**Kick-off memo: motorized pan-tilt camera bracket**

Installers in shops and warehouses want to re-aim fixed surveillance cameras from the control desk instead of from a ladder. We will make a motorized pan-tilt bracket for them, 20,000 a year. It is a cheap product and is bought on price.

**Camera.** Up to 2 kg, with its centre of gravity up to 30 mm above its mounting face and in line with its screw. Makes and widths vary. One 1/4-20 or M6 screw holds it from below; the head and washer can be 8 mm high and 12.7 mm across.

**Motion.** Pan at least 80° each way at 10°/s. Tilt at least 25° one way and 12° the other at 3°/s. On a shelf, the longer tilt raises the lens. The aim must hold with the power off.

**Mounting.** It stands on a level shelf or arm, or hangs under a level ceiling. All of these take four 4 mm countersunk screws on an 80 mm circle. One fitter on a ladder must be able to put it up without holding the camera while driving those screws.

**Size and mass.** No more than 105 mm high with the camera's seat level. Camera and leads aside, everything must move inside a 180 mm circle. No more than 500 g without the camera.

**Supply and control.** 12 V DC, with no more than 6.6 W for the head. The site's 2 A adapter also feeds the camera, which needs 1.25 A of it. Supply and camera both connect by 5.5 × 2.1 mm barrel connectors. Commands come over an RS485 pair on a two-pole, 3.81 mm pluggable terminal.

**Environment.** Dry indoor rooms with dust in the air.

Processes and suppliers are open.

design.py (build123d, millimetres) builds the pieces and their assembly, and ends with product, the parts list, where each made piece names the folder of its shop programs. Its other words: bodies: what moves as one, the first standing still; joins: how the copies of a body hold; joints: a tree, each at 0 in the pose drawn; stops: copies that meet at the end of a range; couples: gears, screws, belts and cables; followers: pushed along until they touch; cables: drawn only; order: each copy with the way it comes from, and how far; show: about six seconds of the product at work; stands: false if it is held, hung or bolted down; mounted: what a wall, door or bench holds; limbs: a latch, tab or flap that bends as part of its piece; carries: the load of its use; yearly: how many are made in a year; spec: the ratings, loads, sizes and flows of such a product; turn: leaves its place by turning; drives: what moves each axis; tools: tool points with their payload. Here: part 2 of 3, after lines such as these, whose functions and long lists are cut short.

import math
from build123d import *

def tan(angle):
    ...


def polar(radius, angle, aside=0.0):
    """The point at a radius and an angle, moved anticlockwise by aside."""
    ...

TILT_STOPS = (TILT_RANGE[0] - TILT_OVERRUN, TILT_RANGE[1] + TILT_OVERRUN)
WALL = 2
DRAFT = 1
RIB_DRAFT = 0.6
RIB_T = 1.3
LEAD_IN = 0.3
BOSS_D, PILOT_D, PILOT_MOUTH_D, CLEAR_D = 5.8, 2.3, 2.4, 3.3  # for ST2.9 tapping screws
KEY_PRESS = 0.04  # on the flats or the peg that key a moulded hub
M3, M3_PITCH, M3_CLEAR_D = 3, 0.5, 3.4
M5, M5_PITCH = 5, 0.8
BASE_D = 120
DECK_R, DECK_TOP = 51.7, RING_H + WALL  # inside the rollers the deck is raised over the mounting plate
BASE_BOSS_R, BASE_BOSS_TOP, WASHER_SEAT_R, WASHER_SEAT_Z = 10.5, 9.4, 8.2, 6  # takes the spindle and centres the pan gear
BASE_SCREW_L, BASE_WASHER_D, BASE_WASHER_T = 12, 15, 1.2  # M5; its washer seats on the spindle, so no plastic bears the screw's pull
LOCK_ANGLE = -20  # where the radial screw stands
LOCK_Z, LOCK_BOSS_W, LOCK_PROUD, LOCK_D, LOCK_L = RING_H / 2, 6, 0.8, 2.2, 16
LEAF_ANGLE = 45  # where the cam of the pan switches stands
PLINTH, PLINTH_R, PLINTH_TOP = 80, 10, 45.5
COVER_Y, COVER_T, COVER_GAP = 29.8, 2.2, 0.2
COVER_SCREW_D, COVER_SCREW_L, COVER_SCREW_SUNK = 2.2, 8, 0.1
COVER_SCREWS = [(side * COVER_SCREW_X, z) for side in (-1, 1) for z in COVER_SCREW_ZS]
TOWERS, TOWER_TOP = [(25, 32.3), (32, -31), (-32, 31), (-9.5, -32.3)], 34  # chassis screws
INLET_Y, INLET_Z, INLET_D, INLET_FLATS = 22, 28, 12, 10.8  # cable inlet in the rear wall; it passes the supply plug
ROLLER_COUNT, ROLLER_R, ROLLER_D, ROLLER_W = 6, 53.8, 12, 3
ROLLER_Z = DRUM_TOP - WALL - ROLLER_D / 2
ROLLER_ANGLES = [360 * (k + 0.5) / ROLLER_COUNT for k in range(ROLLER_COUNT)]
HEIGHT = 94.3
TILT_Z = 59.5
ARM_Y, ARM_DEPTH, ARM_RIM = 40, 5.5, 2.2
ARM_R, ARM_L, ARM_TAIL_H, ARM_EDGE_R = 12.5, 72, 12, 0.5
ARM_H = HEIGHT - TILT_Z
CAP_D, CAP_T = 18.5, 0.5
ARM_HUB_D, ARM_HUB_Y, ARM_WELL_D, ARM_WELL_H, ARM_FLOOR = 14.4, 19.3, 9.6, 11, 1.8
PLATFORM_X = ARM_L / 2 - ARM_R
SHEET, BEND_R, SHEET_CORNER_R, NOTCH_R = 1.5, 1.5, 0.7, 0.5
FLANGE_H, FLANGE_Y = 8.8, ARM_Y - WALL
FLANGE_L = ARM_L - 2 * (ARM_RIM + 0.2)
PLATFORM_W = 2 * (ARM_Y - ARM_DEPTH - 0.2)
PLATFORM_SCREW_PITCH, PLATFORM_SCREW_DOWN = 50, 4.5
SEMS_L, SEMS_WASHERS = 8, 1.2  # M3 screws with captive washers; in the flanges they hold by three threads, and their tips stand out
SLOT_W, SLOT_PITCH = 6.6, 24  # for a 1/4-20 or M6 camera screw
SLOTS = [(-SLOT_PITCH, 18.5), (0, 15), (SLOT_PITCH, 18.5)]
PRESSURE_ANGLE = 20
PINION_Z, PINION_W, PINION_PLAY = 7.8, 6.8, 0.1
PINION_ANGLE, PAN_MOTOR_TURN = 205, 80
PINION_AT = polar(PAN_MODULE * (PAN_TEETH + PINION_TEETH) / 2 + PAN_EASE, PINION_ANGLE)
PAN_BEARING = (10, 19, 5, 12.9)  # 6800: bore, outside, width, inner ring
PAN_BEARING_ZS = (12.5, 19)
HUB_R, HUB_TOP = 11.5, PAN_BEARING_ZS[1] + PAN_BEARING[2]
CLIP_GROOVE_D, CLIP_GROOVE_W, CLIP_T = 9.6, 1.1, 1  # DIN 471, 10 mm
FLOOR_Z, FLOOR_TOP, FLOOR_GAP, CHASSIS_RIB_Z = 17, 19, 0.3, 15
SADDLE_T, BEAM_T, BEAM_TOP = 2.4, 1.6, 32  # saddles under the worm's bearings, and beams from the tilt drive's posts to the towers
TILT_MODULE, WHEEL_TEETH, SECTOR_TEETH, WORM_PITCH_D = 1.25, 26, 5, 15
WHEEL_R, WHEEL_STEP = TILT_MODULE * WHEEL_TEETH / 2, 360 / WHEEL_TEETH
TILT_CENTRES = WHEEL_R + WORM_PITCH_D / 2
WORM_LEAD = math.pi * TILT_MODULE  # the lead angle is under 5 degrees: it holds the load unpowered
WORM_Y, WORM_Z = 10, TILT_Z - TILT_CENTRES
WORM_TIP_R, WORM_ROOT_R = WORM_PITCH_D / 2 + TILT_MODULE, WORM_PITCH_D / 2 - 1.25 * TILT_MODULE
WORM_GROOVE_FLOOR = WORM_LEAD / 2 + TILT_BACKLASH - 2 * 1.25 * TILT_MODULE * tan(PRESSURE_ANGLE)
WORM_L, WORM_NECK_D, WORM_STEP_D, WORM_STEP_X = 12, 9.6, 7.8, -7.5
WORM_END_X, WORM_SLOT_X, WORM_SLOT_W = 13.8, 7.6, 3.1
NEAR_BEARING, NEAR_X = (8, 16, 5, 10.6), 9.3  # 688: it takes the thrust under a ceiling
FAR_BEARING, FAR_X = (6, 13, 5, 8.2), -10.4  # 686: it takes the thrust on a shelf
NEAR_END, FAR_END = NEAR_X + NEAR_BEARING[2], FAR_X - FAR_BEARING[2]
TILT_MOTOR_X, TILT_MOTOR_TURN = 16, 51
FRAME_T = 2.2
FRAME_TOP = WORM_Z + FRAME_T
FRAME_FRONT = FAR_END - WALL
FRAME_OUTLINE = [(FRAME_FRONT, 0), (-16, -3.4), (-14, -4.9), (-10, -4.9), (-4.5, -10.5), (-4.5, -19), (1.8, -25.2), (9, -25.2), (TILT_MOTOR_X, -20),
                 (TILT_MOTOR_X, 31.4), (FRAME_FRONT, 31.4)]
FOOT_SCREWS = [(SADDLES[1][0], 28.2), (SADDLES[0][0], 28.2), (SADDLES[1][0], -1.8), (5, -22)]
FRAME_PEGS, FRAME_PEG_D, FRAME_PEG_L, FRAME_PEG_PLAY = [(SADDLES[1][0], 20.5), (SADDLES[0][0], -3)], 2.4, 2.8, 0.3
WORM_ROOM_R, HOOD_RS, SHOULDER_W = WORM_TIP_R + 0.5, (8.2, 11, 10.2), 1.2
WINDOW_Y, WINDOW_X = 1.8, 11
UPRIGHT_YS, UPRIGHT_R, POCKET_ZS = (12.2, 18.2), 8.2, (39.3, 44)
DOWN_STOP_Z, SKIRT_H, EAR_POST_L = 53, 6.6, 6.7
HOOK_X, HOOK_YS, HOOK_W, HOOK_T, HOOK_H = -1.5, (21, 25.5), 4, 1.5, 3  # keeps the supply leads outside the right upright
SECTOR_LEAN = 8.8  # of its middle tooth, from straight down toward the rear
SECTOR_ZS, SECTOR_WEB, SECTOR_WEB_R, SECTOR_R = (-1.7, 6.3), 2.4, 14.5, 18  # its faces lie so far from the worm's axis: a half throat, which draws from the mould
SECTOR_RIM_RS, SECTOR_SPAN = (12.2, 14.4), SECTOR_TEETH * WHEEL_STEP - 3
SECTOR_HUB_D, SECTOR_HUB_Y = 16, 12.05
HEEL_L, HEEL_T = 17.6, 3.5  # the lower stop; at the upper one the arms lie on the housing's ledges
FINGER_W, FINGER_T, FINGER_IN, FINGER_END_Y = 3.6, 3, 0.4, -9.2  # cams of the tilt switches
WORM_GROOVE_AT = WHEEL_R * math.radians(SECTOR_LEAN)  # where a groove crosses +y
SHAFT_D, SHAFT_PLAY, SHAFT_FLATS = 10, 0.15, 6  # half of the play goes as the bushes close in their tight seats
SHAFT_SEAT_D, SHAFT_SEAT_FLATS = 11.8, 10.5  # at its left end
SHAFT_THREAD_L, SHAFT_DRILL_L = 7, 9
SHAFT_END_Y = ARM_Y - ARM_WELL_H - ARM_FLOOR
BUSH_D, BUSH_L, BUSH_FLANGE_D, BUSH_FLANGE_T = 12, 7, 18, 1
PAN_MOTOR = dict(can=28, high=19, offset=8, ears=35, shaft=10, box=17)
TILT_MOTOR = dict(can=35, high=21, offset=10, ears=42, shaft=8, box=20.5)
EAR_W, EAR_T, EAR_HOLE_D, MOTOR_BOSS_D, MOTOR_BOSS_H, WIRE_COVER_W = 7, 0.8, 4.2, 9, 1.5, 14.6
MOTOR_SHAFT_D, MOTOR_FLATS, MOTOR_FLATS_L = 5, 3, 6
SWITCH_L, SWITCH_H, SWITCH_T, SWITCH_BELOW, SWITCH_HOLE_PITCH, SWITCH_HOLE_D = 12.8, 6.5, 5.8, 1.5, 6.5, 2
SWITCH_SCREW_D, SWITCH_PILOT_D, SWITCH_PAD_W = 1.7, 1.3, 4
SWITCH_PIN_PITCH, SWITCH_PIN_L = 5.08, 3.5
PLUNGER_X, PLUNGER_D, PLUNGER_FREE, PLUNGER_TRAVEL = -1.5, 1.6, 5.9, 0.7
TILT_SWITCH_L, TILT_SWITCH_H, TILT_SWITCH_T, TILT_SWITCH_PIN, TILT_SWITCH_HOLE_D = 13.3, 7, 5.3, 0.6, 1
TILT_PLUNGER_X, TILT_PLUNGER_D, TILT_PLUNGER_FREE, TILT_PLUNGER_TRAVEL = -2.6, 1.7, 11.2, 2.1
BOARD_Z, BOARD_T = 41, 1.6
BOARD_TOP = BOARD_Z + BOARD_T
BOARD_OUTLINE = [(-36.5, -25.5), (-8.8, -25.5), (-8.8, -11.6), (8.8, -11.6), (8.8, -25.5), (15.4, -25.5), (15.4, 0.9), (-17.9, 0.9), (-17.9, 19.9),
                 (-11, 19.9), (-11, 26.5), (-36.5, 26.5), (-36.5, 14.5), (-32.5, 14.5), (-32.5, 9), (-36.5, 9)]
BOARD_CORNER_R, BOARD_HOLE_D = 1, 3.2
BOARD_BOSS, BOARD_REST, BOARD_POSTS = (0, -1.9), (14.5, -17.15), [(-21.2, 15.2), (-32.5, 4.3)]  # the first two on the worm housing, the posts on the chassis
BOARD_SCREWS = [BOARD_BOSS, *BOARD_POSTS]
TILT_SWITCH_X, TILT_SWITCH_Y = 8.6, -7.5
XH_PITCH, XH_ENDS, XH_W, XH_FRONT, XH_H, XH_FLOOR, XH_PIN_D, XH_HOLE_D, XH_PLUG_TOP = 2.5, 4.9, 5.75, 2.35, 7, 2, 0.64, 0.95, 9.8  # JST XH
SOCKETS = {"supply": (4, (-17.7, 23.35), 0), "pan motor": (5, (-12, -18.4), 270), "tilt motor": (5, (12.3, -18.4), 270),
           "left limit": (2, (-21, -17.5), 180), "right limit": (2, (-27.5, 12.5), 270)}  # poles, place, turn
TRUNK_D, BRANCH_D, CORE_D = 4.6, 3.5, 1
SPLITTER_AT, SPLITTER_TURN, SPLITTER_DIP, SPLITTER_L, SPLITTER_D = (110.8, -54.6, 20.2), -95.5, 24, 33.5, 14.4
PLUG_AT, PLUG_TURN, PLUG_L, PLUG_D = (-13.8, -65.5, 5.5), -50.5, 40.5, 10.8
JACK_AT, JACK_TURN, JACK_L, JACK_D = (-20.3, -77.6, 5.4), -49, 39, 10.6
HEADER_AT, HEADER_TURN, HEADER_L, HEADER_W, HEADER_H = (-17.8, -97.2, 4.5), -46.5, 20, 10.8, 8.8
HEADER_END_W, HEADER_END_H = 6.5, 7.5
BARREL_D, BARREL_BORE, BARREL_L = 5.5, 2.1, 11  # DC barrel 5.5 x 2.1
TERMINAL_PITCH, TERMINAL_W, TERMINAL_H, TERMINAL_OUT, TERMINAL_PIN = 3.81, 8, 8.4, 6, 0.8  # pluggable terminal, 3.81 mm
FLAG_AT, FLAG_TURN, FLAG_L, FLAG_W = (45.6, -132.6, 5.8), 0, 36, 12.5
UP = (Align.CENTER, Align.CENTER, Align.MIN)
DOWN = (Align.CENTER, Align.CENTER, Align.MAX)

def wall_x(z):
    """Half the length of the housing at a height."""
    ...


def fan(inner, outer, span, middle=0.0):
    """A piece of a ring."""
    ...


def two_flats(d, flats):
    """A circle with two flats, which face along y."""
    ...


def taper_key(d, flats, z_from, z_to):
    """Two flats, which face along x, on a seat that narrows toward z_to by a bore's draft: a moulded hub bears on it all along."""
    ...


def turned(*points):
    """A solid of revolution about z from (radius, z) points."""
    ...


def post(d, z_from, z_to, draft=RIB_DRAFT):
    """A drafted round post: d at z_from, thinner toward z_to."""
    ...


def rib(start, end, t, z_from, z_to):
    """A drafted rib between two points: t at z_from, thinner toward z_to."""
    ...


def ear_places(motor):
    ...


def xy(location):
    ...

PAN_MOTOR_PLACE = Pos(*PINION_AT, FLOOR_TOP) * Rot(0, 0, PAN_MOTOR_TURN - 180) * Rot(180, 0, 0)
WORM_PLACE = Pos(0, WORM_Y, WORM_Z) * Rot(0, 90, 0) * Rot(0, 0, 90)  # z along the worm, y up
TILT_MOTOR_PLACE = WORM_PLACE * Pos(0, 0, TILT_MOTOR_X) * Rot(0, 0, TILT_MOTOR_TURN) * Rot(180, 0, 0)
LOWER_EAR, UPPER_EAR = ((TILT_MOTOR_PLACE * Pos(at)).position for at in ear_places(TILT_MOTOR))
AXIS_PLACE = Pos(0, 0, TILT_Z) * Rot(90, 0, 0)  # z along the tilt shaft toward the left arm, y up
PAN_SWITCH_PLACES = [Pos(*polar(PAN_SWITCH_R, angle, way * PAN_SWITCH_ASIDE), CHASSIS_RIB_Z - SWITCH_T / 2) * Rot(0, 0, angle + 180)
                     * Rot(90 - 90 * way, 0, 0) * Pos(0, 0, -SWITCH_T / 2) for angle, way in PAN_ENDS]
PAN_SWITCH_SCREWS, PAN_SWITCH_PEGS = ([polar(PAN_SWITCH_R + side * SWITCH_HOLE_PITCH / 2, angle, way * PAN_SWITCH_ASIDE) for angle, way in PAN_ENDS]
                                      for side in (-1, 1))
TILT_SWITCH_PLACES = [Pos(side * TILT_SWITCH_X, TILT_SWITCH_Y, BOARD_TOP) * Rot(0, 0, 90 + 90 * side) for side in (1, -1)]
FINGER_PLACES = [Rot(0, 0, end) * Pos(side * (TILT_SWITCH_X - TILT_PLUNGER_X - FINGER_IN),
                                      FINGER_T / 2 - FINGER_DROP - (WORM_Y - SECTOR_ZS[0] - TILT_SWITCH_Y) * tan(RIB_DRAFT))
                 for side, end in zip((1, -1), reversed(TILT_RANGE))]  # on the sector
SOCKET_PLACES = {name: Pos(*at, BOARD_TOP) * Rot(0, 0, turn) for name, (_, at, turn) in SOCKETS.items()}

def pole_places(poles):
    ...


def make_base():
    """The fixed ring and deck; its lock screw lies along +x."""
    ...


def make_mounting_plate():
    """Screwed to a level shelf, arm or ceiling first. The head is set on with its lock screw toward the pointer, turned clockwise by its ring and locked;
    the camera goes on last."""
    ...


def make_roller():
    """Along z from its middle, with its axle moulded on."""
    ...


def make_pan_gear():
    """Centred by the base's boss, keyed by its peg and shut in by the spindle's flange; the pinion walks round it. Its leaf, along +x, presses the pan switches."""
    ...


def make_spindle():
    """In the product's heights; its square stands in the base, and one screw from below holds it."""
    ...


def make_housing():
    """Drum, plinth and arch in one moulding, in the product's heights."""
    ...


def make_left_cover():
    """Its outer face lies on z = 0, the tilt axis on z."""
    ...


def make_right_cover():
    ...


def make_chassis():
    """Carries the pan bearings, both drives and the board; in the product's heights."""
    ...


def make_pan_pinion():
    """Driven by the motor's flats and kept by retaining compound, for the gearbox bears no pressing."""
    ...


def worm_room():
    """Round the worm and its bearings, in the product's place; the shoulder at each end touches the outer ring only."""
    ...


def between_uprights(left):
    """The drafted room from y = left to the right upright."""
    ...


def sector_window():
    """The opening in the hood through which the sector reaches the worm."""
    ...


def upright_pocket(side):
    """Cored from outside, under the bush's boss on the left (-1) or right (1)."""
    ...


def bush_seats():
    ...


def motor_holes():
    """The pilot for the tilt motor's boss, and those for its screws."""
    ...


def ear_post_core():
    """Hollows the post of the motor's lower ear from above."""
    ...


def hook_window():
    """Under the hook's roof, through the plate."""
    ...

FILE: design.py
def make_worm_housing():
    """Its hood clamps the worm's bearings on the chassis's saddles and its uprights carry the tilt shaft; in the product's place."""
    (inner, outer), (far, main, near), stop_x = UPRIGHT_YS, HOOD_RS, FRAME_FRONT + FRAME_T
    foot, overhang = UPRIGHT_R + (TILT_Z - FRAME_TOP) * tan(RIB_DRAFT), TILT_MOTOR_X + 1
    with BuildPart() as housing:
        for side in (-1, 1):  # uprights; the right one runs back to the motor's upper ear
            with BuildSketch(Plane.XZ.offset(-side * inner)):
                with BuildLine():
                    Polyline((-UPRIGHT_R, TILT_Z), (-foot, FRAME_TOP), (foot, FRAME_TOP), (UPRIGHT_R, TILT_Z))
                    CenterArc((0, TILT_Z), UPRIGHT_R, 0, 180)
                make_face()
                if side > 0:
                    with Locations((0, FRAME_TOP)):
                        Rectangle(TILT_MOTOR_X, UPPER_EAR.Z + BOSS_D / 2 - FRAME_TOP, align=(Align.MIN, Align.MIN))
            extrude(amount=side * (inner - outer))
        add([between_uprights(-inner), upright_pocket(-1), upright_pocket(1)], mode=Mode.SUBTRACT)
        with BuildPart():  # hood, cut down where the board lies on it
            with Locations(WORM_PLACE):
                add(turned((0, FRAME_FRONT + 1), (far, FRAME_FRONT + 1), (far, FAR_X), (main, 1.5 - WORM_L / 2 - 3), (main, NEAR_X - 1), (near, NEAR_X),
                           (near, TILT_MOTOR_X), (0, TILT_MOTOR_X)))
            split(bisect_by=Plane.XY.offset(FRAME_TOP))
            with Locations((0, WINDOW_Y, BOARD_Z)):
                Box(PLINTH, main, main, align=(Align.CENTER, Align.MAX, Align.MIN), mode=Mode.SUBTRACT)
        with BuildSketch(Plane.XY.offset(WORM_Z)) as plate:
            Polygon(*FRAME_OUTLINE, align=None)
            fillet(plate.vertices().filter_by_position(Axis.X, -PLINTH, TILT_MOTOR_X - 1), WALL)
        extrude(amount=FRAME_T)
        with BuildSketch(Plane.XY.offset(WORM_Z)):  # front wall, whose top is the lower stop
            Polygon((FRAME_FRONT, WINDOW_Y), (stop_x, WINDOW_Y), (stop_x, inner), (1 - UPRIGHT_R, inner), (1 - UPRIGHT_R, inner + FRAME_T),
                    (FRAME_FRONT, inner + FRAME_T), align=None)
        extrude(amount=DOWN_STOP_Z - WORM_Z, taper=RIB_DRAFT)
        for x, y, w, bottom in ((NEAR_END + LEAD_IN, WORM_Y, 2 * SKIRT_H, WORM_Z - SKIRT_H), (TILT_MOTOR_X - EAR_POST_L, LOWER_EAR.Y, BOSS_D + 0.3, LOWER_EAR.Z - BOSS_D / 2)):
            with BuildSketch(Plane.XY.offset(WORM_Z)):  # skirt round the motor's boss, and the post of its lower ear
                with Locations((x, y)):
                    Rectangle(overhang - x, w, align=(Align.MIN, Align.CENTER))
            extrude(amount=bottom - WORM_Z, taper=RIB_DRAFT)
        split(bisect_by=Plane.YZ.offset(TILT_MOTOR_X), keep=Keep.BOTTOM)
        with Locations(BOARD_BOSS):
            add(post(BOSS_D, FRAME_TOP, BOARD_Z))
        with Locations(BOARD_REST):
            add(post(FRAME_PEG_D, FRAME_TOP, BOARD_Z))
        with Locations(*FRAME_PEGS):
            add(turned((0, WORM_Z), (FRAME_PEG_D / 2, WORM_Z), (FRAME_PEG_D / 2, WORM_Z - FRAME_PEG_L + 0.5), (FRAME_PEG_D / 2 - 0.5, WORM_Z - FRAME_PEG_L), (0, WORM_Z - FRAME_PEG_L)))
        with BuildSketch(Plane.XY.offset(FRAME_TOP)):
            with Locations((HOOK_X, HOOK_YS[0])):
                Rectangle(HOOK_W, HOOK_YS[1] - HOOK_YS[0] + HOOK_T, align=(Align.CENTER, Align.MIN))
        extrude(amount=HOOK_H + HOOK_T, taper=DRAFT)
        add([worm_room(), sector_window(), bush_seats(), motor_holes(), ear_post_core(), hook_window()], mode=Mode.SUBTRACT)
        with Locations(*FOOT_SCREWS):
            Hole(CLEAR_D / 2)
        with Locations(BOARD_BOSS):
            Hole(PILOT_D / 2)
    return housing.part


def make_worm():
    """Single start, right hand, along z; the slot takes the flats of the motor's shaft."""
    near, far, neck, half = NEAR_BEARING[0] / 2, FAR_BEARING[0] / 2, WORM_NECK_D / 2, WORM_L / 2
    over = WORM_TIP_R + 0.1
    mouth = WORM_GROOVE_FLOOR / 2 + (over - WORM_ROOT_R) * tan(PRESSURE_ANGLE)
    with BuildPart() as groove:
        with BuildLine() as turn:
            Helix(WORM_LEAD, WORM_LEAD, WORM_PITCH_D / 2)
        with BuildSketch(Plane.XZ):
            Polygon((WORM_ROOT_R, -WORM_GROOVE_FLOOR / 2), (over, -mouth), (over, mouth), (WORM_ROOT_R, WORM_GROOVE_FLOOR / 2), align=None)
        sweep(path=turn.line, is_frenet=True)
    with BuildPart() as worm:
        add(turned((0, FAR_END), (far - LEAD_IN, FAR_END), (far, FAR_END + LEAD_IN), (far, FAR_X), (WORM_STEP_D / 2, FAR_X), (WORM_STEP_D / 2, WORM_STEP_X),
                   (neck, WORM_STEP_X), (neck, -half), (WORM_TIP_R - 1, -half), (WORM_TIP_R, 1 - half), (WORM_TIP_R, half - 1), (WORM_TIP_R - 1, half), (neck, half),
                   (neck, NEAR_X), (near, NEAR_X), (near, WORM_END_X - LEAD_IN), (near - LEAD_IN, WORM_END_X), (0, WORM_END_X)))
        for k in range(-3, 2):
            with Locations(Location((0, 0, WORM_GROOVE_AT + k * WORM_LEAD), (0, 0, 90))):
                add(groove.part, mode=Mode.SUBTRACT)
        with Locations((0, 0, WORM_SLOT_X)):
            Box(2 * WORM_TIP_R, WORM_SLOT_W, WORM_L, align=UP, mode=Mode.SUBTRACT)
    return worm.part


def flank_point(aside, reach, side):
    """A point of the wheel's flank: the one that touches the worm's thread at reach over its axis and aside of it."""
    r, rise = math.hypot(aside, reach), WORM_LEAD / (2 * math.pi)
    along = rise * math.atan2(aside, reach) + side * (WORM_LEAD / 4 - (r - WORM_PITCH_D / 2) * tan(PRESSURE_ANGLE))
    touch = (reach - WORM_PITCH_D / 2) / (rise * aside / r ** 2 + side * tan(PRESSURE_ANGLE) * reach / r) if side else 0
    return Vector(touch, reach - TILT_CENTRES).rotate(Axis.Z, math.degrees((along - touch) / WHEEL_R))


def tooth_gap():
    """One gap of the worm wheel, straight down; it is conjugate to the worm, which thus bears along a line."""
    first, last, sections, points = SECTOR_ZS[0] / 2, SECTOR_ZS[1] + 0.2, 7, 5
    with BuildPart() as gap:
        for k in range(sections):
            aside = first + (last - first) * k / (sections - 1)
            deepest = math.sqrt((WORM_TIP_R + TILT_MODULE / 4) ** 2 - aside ** 2)
            left, right = ([flank_point(aside, deepest + (WORM_ROOT_R - deepest) * j / (points - 1), side) for j in range(points)] for side in (-1, 1))
            with BuildSketch(Plane.XY.offset(aside)):
                with BuildLine():
                    ThreePointArc(left[0], flank_point(aside, deepest, 0), right[0])
                    Spline(*right)
                    Line(right[-1], left[-1])
                    Spline(*reversed(left))
                make_face()
        loft()
        extrude(gap.faces().sort_by(Axis.Z)[0], amount=1 - first)
    return gap.part


def make_tilt_sector():
    """Five teeth of a throated worm wheel, keyed by two long flats; z runs along the shaft from the worm's axis."""
    (back, face), middle, hub = SECTOR_ZS, SECTOR_LEAN - 90, SECTOR_HUB_D / 2
    web, throat = back + SECTOR_WEB, WORM_PITCH_D / 2 - TILT_MODULE
    ends = [WORM_Y + SECTOR_HUB_Y, WORM_Y - SECTOR_HUB_Y]
    with BuildPart() as sector:
        with BuildSketch(Plane.XZ.rotated((0, 0, middle - SECTOR_SPAN / 2))):  # rim
            Polygon((hub, back), (WHEEL_R + TILT_MODULE, back), (WHEEL_R + TILT_MODULE, 0), (SECTOR_R, 0), (SECTOR_R, face), (SECTOR_RIM_RS[1], face),
                    (SECTOR_RIM_RS[0], web), (hub, web), align=None)
            with Locations((TILT_CENTRES, 0)):
                Circle(throat, mode=Mode.SUBTRACT)
        revolve(axis=Axis.Z, revolution_arc=SECTOR_SPAN)
        with PolarLocations(0, SECTOR_TEETH + 1, SECTOR_LEAN - SECTOR_TEETH * WHEEL_STEP / 2, (SECTOR_TEETH + 1) * WHEEL_STEP):
            add(tooth_gap(), mode=Mode.SUBTRACT)
        with BuildSketch(Plane.XY.offset(back)):  # web, from the heel to the rear finger
            add(fan(hub - 1, SECTOR_WEB_R, 204, -83))
        extrude(amount=SECTOR_WEB)
        with PolarLocations(0, 3, middle - 2 * WHEEL_STEP, 6 * WHEEL_STEP):
            add(rib((hub - 0.5, 0), (SECTOR_RIM_RS[1] - 0.6, 0), BEAM_T, web, face - 1.5))
        with BuildSketch(Plane.XY.offset(back)):
            with Locations(Rot(0, 0, TILT_STOPS[0]) * Pos(-HEEL_L, DOWN_STOP_Z - TILT_Z - 0.04)):
                Rectangle(HEEL_L - hub / 2, HEEL_T, align=(Align.MIN, Align.MIN))
        extrude(amount=face - back, taper=RIB_DRAFT)
        with BuildSketch(Plane.XY.offset(back)):
            with Locations(*FINGER_PLACES):
                RectangleRounded(FINGER_W, FINGER_T, 0.5)
        extrude(amount=WORM_Y - FINGER_END_Y - back, taper=RIB_DRAFT)
        add([post(SECTOR_HUB_D, web, end) for end in ends])
        add(taper_key(SHAFT_SEAT_D - KEY_PRESS, SHAFT_SEAT_FLATS - KEY_PRESS, *ends), mode=Mode.SUBTRACT)
        chamfer(sector.faces().sort_by(Axis.Z)[-1].inner_wires()[0].edges(), LEAD_IN)
    return sector.part


def make_tilt_shaft():
    """Along z from its middle; two long flats key the sector, and two at each end the arms."""
    journal = SHAFT_D - SHAFT_PLAY
    with BuildPart() as shaft:
        Cylinder(journal / 2, 2 * ARM_HUB_Y)
        add(taper_key(SHAFT_SEAT_D, SHAFT_SEAT_FLATS, SECTOR_HUB_Y, -SECTOR_HUB_Y))
        for way in (1, -1):
            add(taper_key(journal, SHAFT_FLATS, way * ARM_HUB_Y, way * SHAFT_END_Y))
            end = shaft.faces().sort_by(Axis.Z)[-(way > 0)]
            chamfer(end.edges().filter_by(lambda edge: abs(edge.center().X) < 1), LEAD_IN)
            with Locations(Plane(origin=(0, 0, way * SHAFT_END_Y), x_dir=(1, 0, 0), z_dir=(0, 0, way))):
                Hole(M3 / 2, SHAFT_THREAD_L)
                Hole((M3 - M3_PITCH) / 2, SHAFT_DRILL_L)
    return shaft.part


# ---------------------------------------------------------------- arms and platform

def arm_outline(inset, top):
    """The arm from the side, about the tilt axis."""
    r, tail = ARM_R - inset, ARM_L - ARM_R
    knee = (tail, ARM_H - ARM_TAIL_H)
    slope = math.degrees(math.atan2(knee[1], knee[0]) + math.asin(ARM_R / math.hypot(*knee)))
    touch = polar(r, slope - 90)
    end = min(tail - inset, touch[0] + (top - touch[1]) / tan(slope))
    corners = [(end, touch[1] + (end - touch[0]) * tan(slope))] + [(end, top)] * (end == tail - inset)
    with BuildSketch() as side:
        with BuildLine():
            ThreePointArc((-r, 0), (0, -r), touch)
            Polyline(touch, *corners, (-r, top), (-r, 0))
        make_face()
    return side.sketch


def arm_pockets():
    """A pocket below the rib, and a channel for the platform's flange above it."""
    shelf = ARM_H - FLANGE_H - 0.1
    with BuildPart() as pockets:
        with BuildSketch(Plane.XY.offset(-ARM_DEPTH)):
            add(arm_outline(ARM_RIM, shelf - RIB_T))
            with Locations((PLATFORM_X, shelf)):
                Rectangle(ARM_L - 2 * ARM_RIM, FLANGE_H + WALL, align=(Align.CENTER, Align.MIN))
        extrude(amount=ARM_DEPTH - WALL, taper=DRAFT)
    return pockets.part


def make_left_arm():
    """Its outer face lies on z = 0, the tilt axis on z."""
    with BuildPart() as arm:
        with BuildSketch(Plane.XY.offset(-ARM_DEPTH)):
            add(arm_outline(0, ARM_H))
        extrude(amount=ARM_DEPTH, taper=DRAFT)
        fillet([e for e in arm.edges().group_by(Axis.Z)[-1] if e.center().Y < ARM_H - 1], ARM_EDGE_R)
        add(arm_pockets(), mode=Mode.SUBTRACT)
        with BuildSketch(Plane.XY.offset(-WALL)):  # spokes round the hub
            with PolarLocations(ARM_HUB_D / 2 + 2.5, 3, 10, 135):
                Rectangle(6, RIB_T)
        extrude(amount=-3, taper=RIB_DRAFT)
        add(post(ARM_HUB_D, -WALL, ARM_HUB_Y - ARM_Y))
        Cylinder(CAP_D / 2 + 0.1, CAP_T, align=DOWN, mode=Mode.SUBTRACT)
        add(post(ARM_WELL_D, 0, -ARM_WELL_H, DRAFT), mode=Mode.SUBTRACT)
        add(taper_key(SHAFT_D - SHAFT_PLAY - KEY_PRESS, SHAFT_FLATS - KEY_PRESS, ARM_HUB_Y - ARM_Y, SHAFT_END_Y - ARM_Y), mode=Mode.SUBTRACT)
        chamfer(arm.faces().sort_by(Axis.Z)[0].inner_wires()[0].edges(), LEAD_IN)
        with Locations((0, 0), *[(PLATFORM_X + side * PLATFORM_SCREW_PITCH / 2, ARM_H - PLATFORM_SCREW_DOWN) for side in (-1, 1)]):
            Hole(M3_CLEAR_D / 2)
    return arm.part


def make_right_arm():
    with BuildPart() as arm:
        add(make_left_arm())
        mirror(about=Plane.XY, mode=Mode.REPLACE)
    return arm.part


def make_pivot_cap():
    with BuildPart() as cap:
        Cylinder(CAP_D / 2, CAP_T, align=DOWN)
    return cap.part


def make_platform():
    """The camera's face lies on z = 0."""
    outer = BEND_R + SHEET
    with BuildPart() as platform:
        with BuildSketch(Plane.YZ) as section:
            Rectangle(2 * FLANGE_Y, FLANGE_H, align=(Align.CENTER, Align.MAX))
            fillet(section.vertices().group_by(Axis.Y)[-1], outer)
            with Locations((0, -SHEET - FLANGE_H)):
                RectangleRounded(2 * (FLANGE_Y - SHEET), 2 * FLANGE_H, BEND_R, mode=Mode.SUBTRACT)
        extrude(amount=FLANGE_L / 2, both=True)
        fillet(platform.edges().filter_by(Axis.Y).group_by(Axis.Z)[0], SHEET_CORNER_R)
        with BuildSketch():
            RectangleRounded(ARM_L, PLATFORM_W, SHEET_CORNER_R)
        extrude(amount=-SHEET)
        fillet([e for e in platform.edges().filter_by(Axis.Z) if math.dist((abs(e.center().X), abs(e.center().Y)), (FLANGE_L / 2, PLATFORM_W / 2)) < 0.01], NOTCH_R)
        with BuildSketch():
            for x, length in SLOTS:
                with Locations((x, 0)):
                    SlotOverall(length, SLOT_W)
        extrude(amount=-SHEET, mode=Mode.SUBTRACT)
        with BuildSketch(Plane.XZ):
            with Locations((0, -PLATFORM_SCREW_DOWN)), GridLocations(PLATFORM_SCREW_PITCH, 0, 2, 1):
                Circle(M3 / 2)
        extrude(amount=ARM_Y, both=True, mode=Mode.SUBTRACT)
    return platform.part


# ---------------------------------------------------------------- board

def make_decoder_board():
    """In the product's x and y."""
    with BuildPart() as board:
        with BuildSketch() as outline:
            Polygon(*BOARD_OUTLINE, align=None)
            fillet(outline.vertices(), BOARD_CORNER_R)
            with Locations(*BOARD_SCREWS):
                Circle(BOARD_HOLE_D / 2, mode=Mode.SUBTRACT)
            with Locations(*[xy(SOCKET_PLACES[name] * Pos(at)) for name, (poles, _, _) in SOCKETS.items() for at in pole_places(poles)]):
                Circle(XH_HOLE_D / 2, mode=Mode.SUBTRACT)
            with Locations((TILT_SWITCH_X, TILT_SWITCH_Y), (-TILT_SWITCH_X, TILT_SWITCH_Y)), GridLocations(SWITCH_PIN_PITCH, 0, 3, 1):
                Circle(TILT_SWITCH_HOLE_D / 2, mode=Mode.SUBTRACT)
        extrude(amount=BOARD_T)
    return board.part


# ---------------------------------------------------------------- bought parts

def cross_recess(top, size):
    """The cross of a Phillips head."""
    with BuildPart() as cross:
        with BuildSketch(Plane.XY.offset(top - 0.5 * size)):
            Rectangle(size, 0.2 * size)
            Rectangle(0.2 * size, size)
        extrude(amount=size)
        add(turned((0, top - 0.5 * size), (0.2 * size, top - 0.5 * size), (0.48 * size, top), (0, top)), mode=Mode.INTERSECT)
    return cross.part


def make_pan_screw(d, length, head_d, head_h, point=0.0, lift=0.0):
    """A cross-recessed pan head; point: the length of a tapping screw's tip; lift: washers under the head."""
    with BuildPart() as screw:
        with Locations((0, 0, lift)):
            Cylinder(head_d / 2, head_h, align=UP)
        fillet(screw.edges().sort_by(Axis.Z)[-1], head_h / 2)
        add(turned((0, lift), (d / 2, lift), (d / 2, lift - length + (point or LEAD_IN)), (0.1 * d if point else d / 2 - LEAD_IN, lift - length), (0, lift - length)))
        add(cross_recess(lift + head_h, 0.55 * head_d), mode=Mode.SUBTRACT)
    return screw.part


def make_tapping_screw(d, length):
    return make_pan_screw(d, length, 1.9 * d, 0.83 * d, point=0.8 * d)


def make_washer_screw():
    """M3 pan head with a captive spring washer and plain washer."""
    with BuildPart() as screw:
        Cylinder(3.3, 0.5, align=UP)
        Cylinder(2.6, SEMS_WASHERS, align=UP)
        add(make_pan_screw(M3, SEMS_L, 5.6, 2.4, lift=SEMS_WASHERS))
    return screw.part


def make_base_screw():
    """M5 pan head with a captive wide washer."""
    with BuildPart() as screw:
        Cylinder(BASE_WASHER_D / 2, BASE_WASHER_T, align=UP)
        add(make_pan_screw(M5, BASE_SCREW_L, 9.5, 3.7, lift=BASE_WASHER_T))
    return screw.part


def make_motor_screw():
    """Its flange covers the wide hole in a motor's ear."""
    with BuildPart() as screw:
        Cylinder(3.3, 0.6, align=UP)
        add(make_tapping_screw(2.9, 6.5))
    return screw.part


def make_cover_screw():
    """The top of its head lies on z = 0."""
    r = COVER_SCREW_D / 2
    with BuildPart() as screw:
        add(turned((0, 0), (2 * r, 0), (r, -r), (r, 1.5 - COVER_SCREW_L), (0.3, -COVER_SCREW_L), (0, -COVER_SCREW_L)))
        add(cross_recess(0, 2.4), mode=Mode.SUBTRACT)
    return screw.part


def make_inner_ring(bearing):
    bore, _, width, ring = bearing
    with BuildPart() as inner:
        Cylinder(ring / 2, width, align=UP)
        Hole(bore / 2)
        chamfer(inner.edges().filter_by(GeomType.CIRCLE).group_by(SortBy.RADIUS)[0], 0.2)
    return inner.part


def make_outer_ring(bearing):
    """One solid with its balls and shields."""
    _, outside, width, ring = bearing
    with BuildPart() as outer:
        Cylinder(outside / 2, width, align=UP)
        chamfer(outer.edges().filter_by(GeomType.CIRCLE), 0.2)
        Hole(ring / 2 + 0.05)
        with Locations((0, 0, 0), (0, 0, width)):
            Cylinder(outside / 2 - 1.1, 0.5, mode=Mode.SUBTRACT)
    return outer.part


def make_bush():
    """Its flange seats on z = 0."""
    with BuildPart() as bush:
        Cylinder(BUSH_D / 2, BUSH_L - BUSH_FLANGE_T, align=DOWN)
        chamfer(bush.edges().sort_by(Axis.Z)[0], 0.8, 0.8 * tan(30), reference=bush.faces().filter_by(GeomType.CYLINDER)[0])
        Cylinder(BUSH_FLANGE_D / 2, BUSH_FLANGE_T, align=UP)
        Hole(SHAFT_D / 2)
        bore, rim = bush.edges().filter_by(GeomType.CIRCLE).group_by(Axis.Z)[-1].sort_by(SortBy.RADIUS)
        chamfer(bore, LEAD_IN)
        fillet(rim, 0.2)
    return bush.part


def make_circlip():
    inner, band, lug, gap = CLIP_GROOVE_D / 2, 1.8, 3.3, 2.4
    with BuildPart() as clip:
        with BuildSketch():
            with Locations((0, 0.2 * band)):
                Circle(inner + 0.8 * band)
            Rectangle(gap + 6, inner + lug, align=(Align.CENTER, Align.MAX))
            Circle(inner + lug, mode=Mode.INTERSECT)
            Circle(inner, mode=Mode.SUBTRACT)
            Rectangle(gap, inner + 2 * lug, align=(Align.CENTER, Align.MAX), mode=Mode.SUBTRACT)
            with Locations((-2.7, -6), (2.7, -6)):
                Circle(0.75, mode=Mode.SUBTRACT)
        extrude(amount=CLIP_T)
    return clip.part


def make_motor(motor):
    """The ears' face lies on z = 0 and the shaft points to +z."""
    with BuildPart() as can:
        with Locations((0, -motor["offset"])):
            Cylinder(motor["can"] / 2, motor["high"], align=DOWN)
        fillet(can.edges().group_by(Axis.Z)[0], 0.8)
        with BuildSketch():
            with Locations((0, -motor["offset"])):
                SlotOverall(motor["ears"] + EAR_W, EAR_W)
            with Locations(*ear_places(motor)):
                Circle(EAR_HOLE_D / 2, mode=Mode.SUBTRACT)
        extrude(amount=-EAR_T)
        Cylinder(MOTOR_BOSS_D / 2, MOTOR_BOSS_H, align=UP)
        Cylinder(MOTOR_SHAFT_D / 2 + 0.05, 12, mode=Mode.SUBTRACT)
    return can.part


def make_wire_cover(motor):
    with BuildPart() as cover:
        with Locations((0, -motor["offset"] - motor["box"], 1 - motor["high"])):
            Box(WIRE_COVER_W, motor["box"], motor["high"] - 2.5, align=(Align.CENTER, Align.MIN, Align.MIN))
        fillet(cover.edges().filter_by(Axis.Z), 1)
        with Locations((0, -motor["offset"])):
            Cylinder(motor["can"] / 2, motor["high"], align=DOWN, mode=Mode.SUBTRACT)
    return cover.part


def make_motor_shaft(motor):
    with BuildPart() as shaft:
        with Locations((0, 0, -5.5)):
            Cylinder(MOTOR_SHAFT_D / 2, motor["shaft"] - MOTOR_FLATS_L + 5.5, align=UP)
        with BuildSketch(Plane.XY.offset(motor["shaft"])):
            add(two_flats(MOTOR_SHAFT_D, MOTOR_FLATS))
        extrude(amount=-MOTOR_FLATS_L)
    return shaft.part

def make_switch():
    """It lies with a broad side on z = 0, the plunger at +y, its three terminals at -y."""
    top = SWITCH_H - SWITCH_BELOW
    with BuildPart() as case:
        with Locations((0, top - SWITCH_H / 2)):
            Box(SWITCH_L, SWITCH_H, SWITCH_T, align=UP)
        chamfer(case.edges().filter_by(Axis.Z), 0.4)
        with GridLocations(SWITCH_HOLE_PITCH, 0, 2, 1):
            Hole(SWITCH_HOLE_D / 2)
        with Locations(Location((PLUNGER_X, top - 1, SWITCH_T / 2), (90, 0, 0))):
            Cylinder(PLUNGER_D / 2 + 0.05, 2.4, mode=Mode.SUBTRACT)
        with BuildSketch(Plane.XY.offset(SWITCH_T - 1.2)):  # joint of case and lid
            with Locations((0, top - SWITCH_H / 2)):
                Rectangle(SWITCH_L, SWITCH_H)
                Rectangle(SWITCH_L - 0.4, SWITCH_H - 0.4, mode=Mode.SUBTRACT)
        extrude(amount=0.15, mode=Mode.SUBTRACT)
    return case.part


def make_switch_terminals():
    with BuildPart() as terminals:
        with Locations((0, -SWITCH_BELOW - SWITCH_PIN_L / 2, SWITCH_T / 2)), GridLocations(SWITCH_PIN_PITCH, 0, 3, 1):
            Box(0.5, SWITCH_PIN_L, 1.2)
    return terminals.part


def make_switch_plunger():
    foot = SWITCH_H - SWITCH_BELOW - 1.2
    with BuildPart() as plunger:
        with Locations(Location((PLUNGER_X, (PLUNGER_FREE + foot) / 2, SWITCH_T / 2), (90, 0, 0))):
            Cylinder(PLUNGER_D / 2, PLUNGER_FREE - foot)
        fillet(plunger.edges().group_by(Axis.Y)[-1], PLUNGER_D / 5)
    return plunger.part


def make_tilt_switch():
    """It stands on z = 0; a boot seals its plunger."""
    with BuildPart() as case:
        Box(TILT_SWITCH_L, TILT_SWITCH_T, TILT_SWITCH_H, align=UP)
        chamfer(case.edges().filter_by(Axis.Z), 0.4)
        with Locations((TILT_PLUNGER_X, 0, TILT_SWITCH_H)):
            Cone(2.1, 1.4, 1.5, align=UP)
            Cylinder(TILT_PLUNGER_D / 2 + 0.05, 2 * TILT_PLUNGER_TRAVEL + 0.2, mode=Mode.SUBTRACT)
    return case.part


def make_tilt_switch_terminals():
    with BuildPart() as terminals:
        with GridLocations(SWITCH_PIN_PITCH, 0, 3, 1):
            Box(0.5, TILT_SWITCH_PIN, SWITCH_PIN_L, align=DOWN)
    return terminals.part


def make_tilt_switch_plunger():
    with BuildPart() as plunger:
        with Locations((TILT_PLUNGER_X, 0, TILT_SWITCH_H)):
            Cylinder(TILT_PLUNGER_D / 2, TILT_PLUNGER_FREE - TILT_SWITCH_H, align=UP)
        fillet(plunger.edges().sort_by(Axis.Z)[-1], TILT_PLUNGER_D / 3)
    return plunger.part


def xh_plug_outline(poles):
    """The plug from above, with its two keys."""
    span = (poles - 1) * XH_PITCH
    with BuildSketch() as plug:
        with Locations((0, XH_FRONT - XH_W / 2)):
            Rectangle(span + XH_ENDS - 1.6, XH_W - 1.6)
        with Locations((0, XH_FRONT)), GridLocations(span, 0, 2, 1):
            Rectangle(1, 1, align=(Align.CENTER, Align.MAX))
    return plug.sketch


def make_socket(poles):
    """JST XH header, standing on z = 0."""
    with BuildPart() as socket:
        with Locations((0, XH_FRONT - XH_W / 2)):
            Box((poles - 1) * XH_PITCH + XH_ENDS, XH_W, XH_H, align=UP)
        with BuildSketch(Plane.XY.offset(XH_FLOOR)):
            add(xh_plug_outline(poles))
        extrude(amount=XH_H, mode=Mode.SUBTRACT)
        with Locations(*[(x, y, -3.2) for x, y in pole_places(poles)]):
            Cylinder(XH_PIN_D / 2, XH_H + 2.2, align=UP)
    return socket.part


def make_plug(poles):
    with BuildPart() as plug:
        with BuildSketch(Plane.XY.offset(XH_FLOOR)):
            add(xh_plug_outline(poles))
            with Locations(*pole_places(poles)):
                Circle(XH_PIN_D / 2, mode=Mode.SUBTRACT)
        extrude(amount=XH_PLUG_TOP - XH_FLOOR)
        with Locations(*[(x, y, XH_PLUG_TOP) for x, y in pole_places(poles)]):
            Cylinder(0.8, 2.5, align=DOWN, mode=Mode.SUBTRACT)
    return plug.part


def make_strain_relief():
    """Its head seats on z = 0 and the barb snaps behind the wall."""
    r, neck, tail, head = INLET_D / 2, WALL + 0.1, 9.6, 6.4
    with BuildPart() as bush:
        add(turned((0, 0), (r - 0.1, 0), (r - 0.1, -neck), (r + 0.5, -neck), (r - 0.9, -tail), (0, -tail)))
        Box(2 * INLET_D, INLET_FLATS - 0.2, 2 * tail, mode=Mode.INTERSECT)
        with BuildSketch():
            add(two_flats(INLET_D + 3, INLET_FLATS + 2.4))
        extrude(amount=head)
        fillet(bush.faces().sort_by(Axis.Z)[-1].edges(), 0.8)
        Hole(TRUNK_D / 2)
        Box(2 * INLET_D, 0.3, tail, align=DOWN, mode=Mode.SUBTRACT)
    return bush.part


def flex_slots(start, count, pitch, width, web):
    """The slots of a cable boot along z: each pair leaves a web, turned a quarter from the last."""
    with BuildPart() as slots:
        for k in range(count):
            with BuildSketch(Plane.XY.offset(start + k * pitch)):
                Circle(SPLITTER_D)
                Rectangle(3 * SPLITTER_D, web, rotation=90 * k + 90, mode=Mode.SUBTRACT)
            extrude(amount=width)
    return slots.part


def make_splitter():
    """Along z from the trunk's end."""
    r, boot = SPLITTER_D / 2, 9.5
    with BuildPart() as splitter:
        add(turned((0, 0), (5.1, 0), (5.4, 0.3), (5.4, boot), (r - 1.3, boot), (r - 0.8, boot + 0.5), (r - 0.4, SPLITTER_L - 4.3), (r, SPLITTER_L - 4),
                   (r, SPLITTER_L - 3.2), (r - 0.5, SPLITTER_L - 3), (r - 0.5, SPLITTER_L - 2.2), (r, SPLITTER_L - 2), (r, SPLITTER_L), (0, SPLITTER_L)))
        add(flex_slots(1.2, 3, 2.7, 1.6, 5.2), rotation=(0, 0, 90), mode=Mode.SUBTRACT)
        for side in (-1, 1):  # chevrons for the fingers
            with BuildSketch(Plane.YZ.offset(side * (r - 1.3))):
                for z in (13.5, 20):
                    Polygon((-4, z), (0, z + 4), (4, z), (4, z + 1.5), (0, z + 5.5), (-4, z + 1.5), align=None)
            extrude(amount=side * 2, mode=Mode.SUBTRACT)
        Cylinder(TRUNK_D / 2, 1, align=UP, mode=Mode.SUBTRACT)
    return splitter.part


def make_plug_body():
    """Along z from the tip of the barrel."""
    r = PLUG_D / 2
    with BuildPart() as body:
        add(turned((0, BARREL_L), (r - 0.4, BARREL_L), (r, BARREL_L + 0.4), (r, 22), (r - 0.4, 25), (3.9, 28), (3.5, PLUG_L), (0, PLUG_L)))
        add(flex_slots(28, 8, 1.35, 1.05, 4.4), mode=Mode.SUBTRACT)
        for k in range(7):  # grip
            with BuildSketch(Plane.XY.offset(14 + 0.9 * k)):
                for angle in (30, 90, 150, 270):
                    add(fan(r - 0.25, r + 1, 40, angle))
            extrude(amount=0.4, mode=Mode.SUBTRACT)
    return body.part


def make_plug_sleeve():
    with BuildPart() as sleeve:
        with Locations((0, 0, 1.5)):
            Cylinder(BARREL_D / 2, BARREL_L - 1.5, align=UP)
        Hole(BARREL_BORE / 2)
        with BuildSketch(Plane.XZ):  # groove behind the tip
            with Locations((BARREL_D / 2 + 0.3, 2.4)):
                Circle(0.55)
        revolve(axis=Axis.Z, mode=Mode.SUBTRACT)
    return sleeve.part


def make_plug_tip():
    with BuildPart() as tip:
        Cylinder(BARREL_D / 2, 1.5, align=UP)
        fillet(tip.edges().sort_by(Axis.Z)[0], 0.5)
        Hole(BARREL_BORE / 2)
    return tip.part


def make_barrel_socket():
    """Along z from its mouth."""
    r = JACK_D / 2
    with BuildPart() as jack:
        add(turned((0, 0), (r - 0.4, 0), (r, 0.4), (r, 23), (r - 0.5, 25), (3.9, 26.2), (3.5, JACK_L), (0, JACK_L)))
        add(flex_slots(26.5, 8, 1.35, 1.05, 4.4), mode=Mode.SUBTRACT)
        for z in (15, 16.8, 18.6):
            add(turned((r - 0.35, z), (r + 1, z), (r + 1, z + 0.6), (r - 0.35, z + 0.6)), mode=Mode.SUBTRACT)
        with BuildSketch():
            Circle(BARREL_D / 2 + 0.1)
            Circle(BARREL_BORE / 2 - 0.05, mode=Mode.SUBTRACT)
        extrude(amount=BARREL_L - 1, mode=Mode.SUBTRACT)
    return jack.part


def header_outline(wide, narrow):
    """Straight at first, then curving in to the cable's end."""
    waist = 9
    with BuildSketch() as outline:
        with BuildLine():
            Polyline((0, 0), (wide / 2, 0), (wide / 2, waist))
            TangentArc((wide / 2, waist), (narrow / 2, HEADER_L), tangent=(0, 1))
            Polyline((narrow / 2, HEADER_L), (0, HEADER_L), (0, 0))
        make_face()
        mirror(about=Plane.YZ)
    return outline.sketch


def make_header_body():
    """Along z from the face that the header stands on; it lies on its side."""
    with BuildPart() as body:
        with BuildSketch(Plane.XZ):
            add(header_outline(HEADER_W, HEADER_END_W))
        extrude(amount=HEADER_H, both=True)
        with BuildSketch(Plane.YZ):
            add(header_outline(HEADER_H, HEADER_END_H))
        extrude(amount=HEADER_W, both=True, mode=Mode.INTERSECT)
        fillet([e for e in body.edges() if min(abs(e.center().X), abs(e.center().Y)) > 1], 1)
        with BuildSketch(Plane.YZ):  # the mould's seam
            add(header_outline(HEADER_H + 0.16, HEADER_END_H + 0.16))
        extrude(amount=0.1, both=True)
        with Locations(*[(side * HEADER_W / 2, 0, z) for side in (-1, 1) for z in (5.5, 7.2, 8.9)]):
            Box(0.6, 5, 0.8, mode=Mode.SUBTRACT)
    return body.part


def make_header():
    with BuildPart() as header:
        Box(TERMINAL_W, TERMINAL_H, TERMINAL_OUT, align=DOWN)
        with Locations((0, 0, -0.8)):
            Box(TERMINAL_W - 1.6, TERMINAL_H - 1.6, TERMINAL_OUT, align=DOWN, mode=Mode.SUBTRACT)
    return header.part


def make_header_pins():
    with BuildPart() as pins:
        with Locations((0, 0, -0.8)), GridLocations(0, TERMINAL_PITCH, 1, 2):
            Box(TERMINAL_PIN, TERMINAL_PIN, TERMINAL_OUT - 2, align=DOWN)
    return pins.part


def make_terminal_plug():
    """Two screw clamps; the wires enter at -z, the screws face +x and the split latch -x."""
    back, face = -TERMINAL_OUT, -TERMINAL_OUT - 9
    with BuildPart() as plug:
        with BuildSketch(Plane.XZ):
            Polygon((-7.8, back - 1.4), (-6, back - 1.4), (-6, back - 0.5), (-5.2, back), (5, back), (5, face + 1.5), (1.5, face + 1.5), (0.5, face), (-7.8, face), align=None)
        extrude(amount=(TERMINAL_H - 0.6) / 2, both=True)
        with Locations((0, 0, back)):
            Box(TERMINAL_W - 1.56, TERMINAL_H - 1.6, TERMINAL_OUT - 0.8, align=UP)
        with GridLocations(0, TERMINAL_PITCH, 1, 2):
            Box(TERMINAL_PIN, TERMINAL_PIN, TERMINAL_OUT, align=DOWN, mode=Mode.SUBTRACT)
        with Locations(*[(-2.2, side * TERMINAL_PITCH / 2, face) for side in (-1, 1)]):
            Box(3.2, 2.6, 5, align=UP, mode=Mode.SUBTRACT)
        with Locations(*[Location((5, side * TERMINAL_PITCH / 2, face + 4), (0, 90, 0)) for side in (-1, 1)]):
            Hole(1.4, 2)
        with Locations(*[(-7.8, side * TERMINAL_PITCH / 2, face + 1.3) for side in (-1, 1)]):  # windows for the clamps' lugs
            Box(2, 1.6, 0.9, mode=Mode.SUBTRACT)
        with Locations((-6, 0, back)):
            Box(3.2, 0.7, 1.4, align=DOWN, mode=Mode.SUBTRACT)
    return plug.part


def make_cable_flag():
    """A blank film tag, folded round the supply lead, which runs along x."""
    film, r = 0.2, BRANCH_D / 2 + 0.15
    with BuildPart() as flag:
        with BuildSketch(Plane.XY.offset(r)):
            lean = (FLAG_L - 2) * tan(27)
            Polygon((-FLAG_W / 2, 0), (FLAG_W / 2, 0), (FLAG_W / 2 + lean, FLAG_L - 2), (lean - FLAG_W / 2, FLAG_L - 2), align=None)
        extrude(amount=film)
        with BuildSketch(Plane.YZ):
            Circle(r + 0.75 * film)
            Circle(r, mode=Mode.SUBTRACT)
        extrude(amount=FLAG_W / 2, both=True)
    return flag.part


# ---------------------------------------------------------------- assembly

def lying(at, turn):
    """z lies level along the heading turn, y is up."""
    return Pos(at) * Rot(0, 0, turn) * Rot(0, 90, 0) * Rot(0, 0, 90)


def flank(side, y, x=0.0, z=TILT_Z):
    """On the left (-1) or right (1) flank, with z pointing outward."""
    return Pos(x, side * y, z) * Rot(-90 * side, 0, 0)


FLIP = Rot(180, 0, 0)
BASE_PLACE = Rot(0, 0, LOCK_ANGLE)
PAN_GEAR_PLACE = Pos(0, 0, DECK_TOP) * Rot(0, 0, LEAF_ANGLE)
SECTOR_PLACE = AXIS_PLACE * Pos(0, 0, -WORM_Y)
PINION_PLACE = Pos(*PINION_AT, 0) * Rot(0, 0, PINION_ANGLE + 180)
INLET_PLACE = Pos(wall_x(INLET_Z), INLET_Y, INLET_Z) * Rot(0, -DRAFT, 0) * lying((0, 0, 0), 0)
SPLITTER_PLACE, PLUG_PLACE = lying(SPLITTER_AT, SPLITTER_TURN) * Rot(SPLITTER_DIP, 0, 0), lying(PLUG_AT, PLUG_TURN)
JACK_PLACE, HEADER_PLACE = lying(JACK_AT, JACK_TURN), lying(HEADER_AT, HEADER_TURN)
FAR_BEARING_PLACE, NEAR_BEARING_PLACE = WORM_PLACE * Pos(0, 0, FAR_END), WORM_PLACE * Pos(0, 0, NEAR_X)
ROLLER_PLACES = [BASE_PLACE * lying((*polar(ROLLER_R, angle), ROLLER_Z), angle) for angle in ROLLER_ANGLES]
SHORT_SCREW_PLACES = ([PAN_MOTOR_PLACE * Pos(x, y, -EAR_T) * FLIP for x, y, _ in ear_places(PAN_MOTOR)]
                      + [TILT_MOTOR_PLACE * Pos(x, y, -EAR_T) * FLIP for x, y, _ in ear_places(TILT_MOTOR)])
LONG_SCREW_PLACES = ([Pos(*at, FRAME_TOP) for at in FOOT_SCREWS] + [Pos(*at, BOARD_TOP) for at in BOARD_SCREWS]
                     + [Pos(*at, TOWER_TOP - WALL) * FLIP for at in TOWERS])
PLATFORM_SCREW_PLACES = [flank(side, ARM_Y, PLATFORM_X + end * PLATFORM_SCREW_PITCH / 2, HEIGHT - PLATFORM_SCREW_DOWN) for side in (-1, 1) for end in (-1, 1)]

if __name__ == "__main__":
    short_screw, long_screw, washer_screw = make_motor_screw(), make_tapping_screw(2.9, 9.5), make_washer_screw()
    cover_screw, switch_screw = make_cover_screw(), make_tapping_screw(SWITCH_SCREW_D, 9.5)
    pan_inner, pan_outer, bush, cap = make_inner_ring(PAN_BEARING), make_outer_ring(PAN_BEARING), make_bush(), make_pivot_cap()
    switch, plunger, terminals, roller = make_switch(), make_switch_plunger(), make_switch_terminals(), make_roller()
    tilt_switch, tilt_plunger, tilt_terminals = make_tilt_switch(), make_tilt_switch_plunger(), make_tilt_switch_terminals()
    motor_socket, motor_plug, limit_socket, limit_plug = make_socket(5), make_plug(5), make_socket(2), make_plug(2)
    assembly = Compound(children=[
        BASE_PLACE * make_base(),  # Base-1
        BASE_PLACE * make_mounting_plate(),  # Mounting plate-1
        BASE_PLACE * lying((BASE_D / 2 + LOCK_PROUD, 0, LOCK_Z), 0) * make_tapping_screw(LOCK_D, LOCK_L),  # Lock screw-1
        *[place * roller for place in ROLLER_PLACES],  # Roller
        PAN_GEAR_PLACE * make_pan_gear(),  # Pan gear-1
        BASE_PLACE * make_spindle(),  # Spindle-1
        Pos(0, 0, WASHER_SEAT_Z) * FLIP * make_base_screw(),  # Base screw-1
        Pos(0, 0, HUB_TOP) * make_circlip(),  # Circlip-1
        *[Pos(0, 0, z) * pan_inner for z in PAN_BEARING_ZS],  # Pan bearing inner ring
        *[Pos(0, 0, z) * pan_outer for z in PAN_BEARING_ZS],  # Pan bearing outer ring
        Location() * make_housing(),  # Housing-1
        Location() * make_chassis(),  # Chassis-1
        AXIS_PLACE * Pos(0, 0, COVER_Y) * make_left_cover(),  # Left cover-1
        AXIS_PLACE * Pos(0, 0, -COVER_Y) * make_right_cover(),  # Right cover-1
        *[flank(side, COVER_Y - COVER_SCREW_SUNK, x, z) * cover_screw for side in (-1, 1) for x, z in COVER_SCREWS],  # Cover screw
        *[flank(side, UPRIGHT_YS[1]) * bush for side in (-1, 1)],  # Tilt bush
        PAN_MOTOR_PLACE * make_motor(PAN_MOTOR),  # Pan motor-1
        PAN_MOTOR_PLACE * make_wire_cover(PAN_MOTOR),  # Pan motor wire cover-1
        PINION_PLACE * Pos(0, 0, FLOOR_TOP) * FLIP * make_motor_shaft(PAN_MOTOR),  # Pan motor shaft-1
        PINION_PLACE * Pos(0, 0, PINION_Z) * make_pan_pinion(),  # Pan pinion-1
        Location() * make_worm_housing(),  # Worm housing-1
        WORM_PLACE * make_worm(),  # Worm-1
        FAR_BEARING_PLACE * make_inner_ring(FAR_BEARING),  # Far bearing inner ring-1
        FAR_BEARING_PLACE * make_outer_ring(FAR_BEARING),  # Far bearing outer ring-1
        NEAR_BEARING_PLACE * make_inner_ring(NEAR_BEARING),  # Near bearing inner ring-1
        NEAR_BEARING_PLACE * make_outer_ring(NEAR_BEARING),  # Near bearing outer ring-1
        TILT_MOTOR_PLACE * make_motor(TILT_MOTOR),  # Tilt motor-1
        TILT_MOTOR_PLACE * make_wire_cover(TILT_MOTOR),  # Tilt motor wire cover-1
        WORM_PLACE * Pos(0, 0, TILT_MOTOR_X) * FLIP * make_motor_shaft(TILT_MOTOR),  # Tilt motor shaft-1
        *[place * short_screw for place in SHORT_SCREW_PLACES],  # Motor screw
        *[place * long_screw for place in LONG_SCREW_PLACES],  # Chassis screw
        *[place * switch for place in PAN_SWITCH_PLACES],  # Limit switch
        *[place * plunger for place in PAN_SWITCH_PLACES],  # Limit switch plunger
        *[place * terminals for place in PAN_SWITCH_PLACES],  # Limit switch terminals
        *[place * tilt_switch for place in TILT_SWITCH_PLACES],  # Tilt switch
        *[place * tilt_plunger for place in TILT_SWITCH_PLACES],  # Tilt switch plunger
        *[place * tilt_terminals for place in TILT_SWITCH_PLACES],  # Tilt switch terminals
        *[Pos(*at, CHASSIS_RIB_Z - SWITCH_T) * FLIP * switch_screw for at in PAN_SWITCH_SCREWS],  # Switch screw
        Pos(0, 0, BOARD_Z) * make_decoder_board(),  # Decoder board-1
        SOCKET_PLACES["supply"] * make_socket(4),  # Supply socket-1
        SOCKET_PLACES["supply"] * make_plug(4),  # Supply plug-1
        *[SOCKET_PLACES[name] * motor_socket for name in ("pan motor", "tilt motor")],  # Motor socket
        *[SOCKET_PLACES[name] * motor_plug for name in ("pan motor", "tilt motor")],  # Motor plug
        *[SOCKET_PLACES[name] * limit_socket for name in ("right limit", "left limit")],  # Limit socket
        *[SOCKET_PLACES[name] * limit_plug for name in ("right limit", "left limit")],  # Limit plug
        AXIS_PLACE * make_tilt_shaft(),  # Tilt shaft-1
        SECTOR_PLACE * make_tilt_sector(),  # Tilt sector-1
        AXIS_PLACE * Pos(0, 0, ARM_Y) * make_left_arm(),  # Left arm-1
        AXIS_PLACE * Pos(0, 0, -ARM_Y) * make_right_arm(),  # Right arm-1
        *[flank(side, ARM_Y - ARM_WELL_H) * washer_screw for side in (-1, 1)],  # Arm screw
        *[flank(side, ARM_Y) * cap for side in (-1, 1)],  # Pivot cap
        Pos(PLATFORM_X, 0, HEIGHT) * make_platform(),  # Platform-1
        *[place * washer_screw for place in PLATFORM_SCREW_PLACES],  # Platform screw
        INLET_PLACE * make_strain_relief(),  # Strain relief-1
        SPLITTER_PLACE * make_splitter(),  # Splitter-1
        PLUG_PLACE * make_plug_body(),  # Camera plug-1
        PLUG_PLACE * make_plug_sleeve(),  # Camera plug sleeve-1
        PLUG_PLACE * make_plug_tip(),  # Camera plug tip-1
        JACK_PLACE * make_barrel_socket(),  # Barrel socket-1
        HEADER_PLACE * make_header_body(),  # Control socket-1
        HEADER_PLACE * make_header(),  # Control socket header-1
        HEADER_PLACE * make_header_pins(),  # Control socket contacts-1
        HEADER_PLACE * make_terminal_plug(),  # Terminal plug-1
        Pos(FLAG_AT) * Rot(0, 0, FLAG_TURN) * make_cable_flag(),  # Cable flag-1
    ])


# ---------------------------------------------------------------- product

def at(place, *point):
    return list((place * Pos(*point)).position)


def way(place, *direction):
    return list(Vector(at(place, *direction)) - place.position)


def copies(name, *numbers):
    return [f"{name}-{k}" for k in numbers]


def switch_parts(name, k):
    return [f"{name}{part}-{k}" for part in ("", " plunger", " terminals")]


def cable(d, colour, points, first, last):
    """A cable on the head through points; first and last are its headings at the ends."""
    spots = [Vector(p) for p in points]
    steps = [(b - a).normalized() for a, b in zip(spots, spots[1:])]
    headings = [Vector(first), *[a + b for a, b in zip(steps, steps[1:])], Vector(last)]
    return {"d": d, "finish": f"{colour} plastic", "through": [["head", list(p), list(h.normalized())] for p, h in zip(spots, headings)]}


def loom(colours, rows, first, socket):
    """Cores side by side, which end in the plug on a socket. A row is a point and the step from core to core."""
    place, cores = SOCKET_PLACES[socket], []
    ends = sorted((Vector(at(place, x, y, XH_PLUG_TOP - 1)) for x, y in pole_places(len(colours))), key=lambda p: p.dot(Vector(rows[-1][1])))
    for k, (colour, end) in enumerate(zip(colours, ends)):
        points = [Vector(p) + Vector(step) * (k - (len(colours) - 1) / 2) for p, step in rows]
        cores.append(cable(CORE_D, colour, [*points, end + Vector(0, 0, 1.5), end], first, (0, 0, -1)))
    return cores


def switch_row(place):
    """The common and the normally closed terminal."""
    return (at(place, 0, -SWITCH_BELOW - SWITCH_PIN_L, SWITCH_T / 2), way(place, -2 * SWITCH_PIN_PITCH, 0, 0))


def motor_row(place, motor, back):
    return (at(place, 0, -motor["offset"] - motor["box"], -back), way(place, 1.2, 0, 0))


def branch(aside, up, points, place, length):
    return cable(BRANCH_D, "black", [at(SPLITTER_PLACE, aside, up, SPLITTER_L), *points, at(place, 0, 0, length)], way(SPLITTER_PLACE, 0, 0, 1), way(place, 0, 0, -1))


def made(folder, material, finish):
    return {"folder": folder, "material": material, "finish": finish}


def bought(name, material, finish, grams, **more):
    return {"bought": name, "material": material, "finish": finish, "grams": grams, **more}


def thread(d, pitch, start, end):
    return [{"male": True, "d": d, "pitch": pitch, "from": [0, 0, start], "to": [0, 0, end]}]


def step(names, direction, travel):
    return {"put": names if isinstance(names, list) else [names], "from": list(direction), "travel": travel}


def aim(pan, tilt, seconds):
    return {"move": {"pan": pan, "tilt": tilt, **{f"roller {k}": round(-pan * 2 * ROLLER_R / ROLLER_D) for k in ROLLERS}}, "seconds": seconds}


GREY = "#8f949b paint"
PAN_STEPPER = "small geared stepper 12 V, 1:64, can 28 mm, shaft 5 mm"
TILT_STEPPER = "geared stepper motor 12 V 0.4 A, 7.5 deg, 1:25, can 35 mm, shaft 5 mm, 0.14 N m at 13 rpm"
MICROSWITCH = "subminiature microswitch 12.8 x 6.5 x 5.8, 1 A 125 V, 0.74 N"
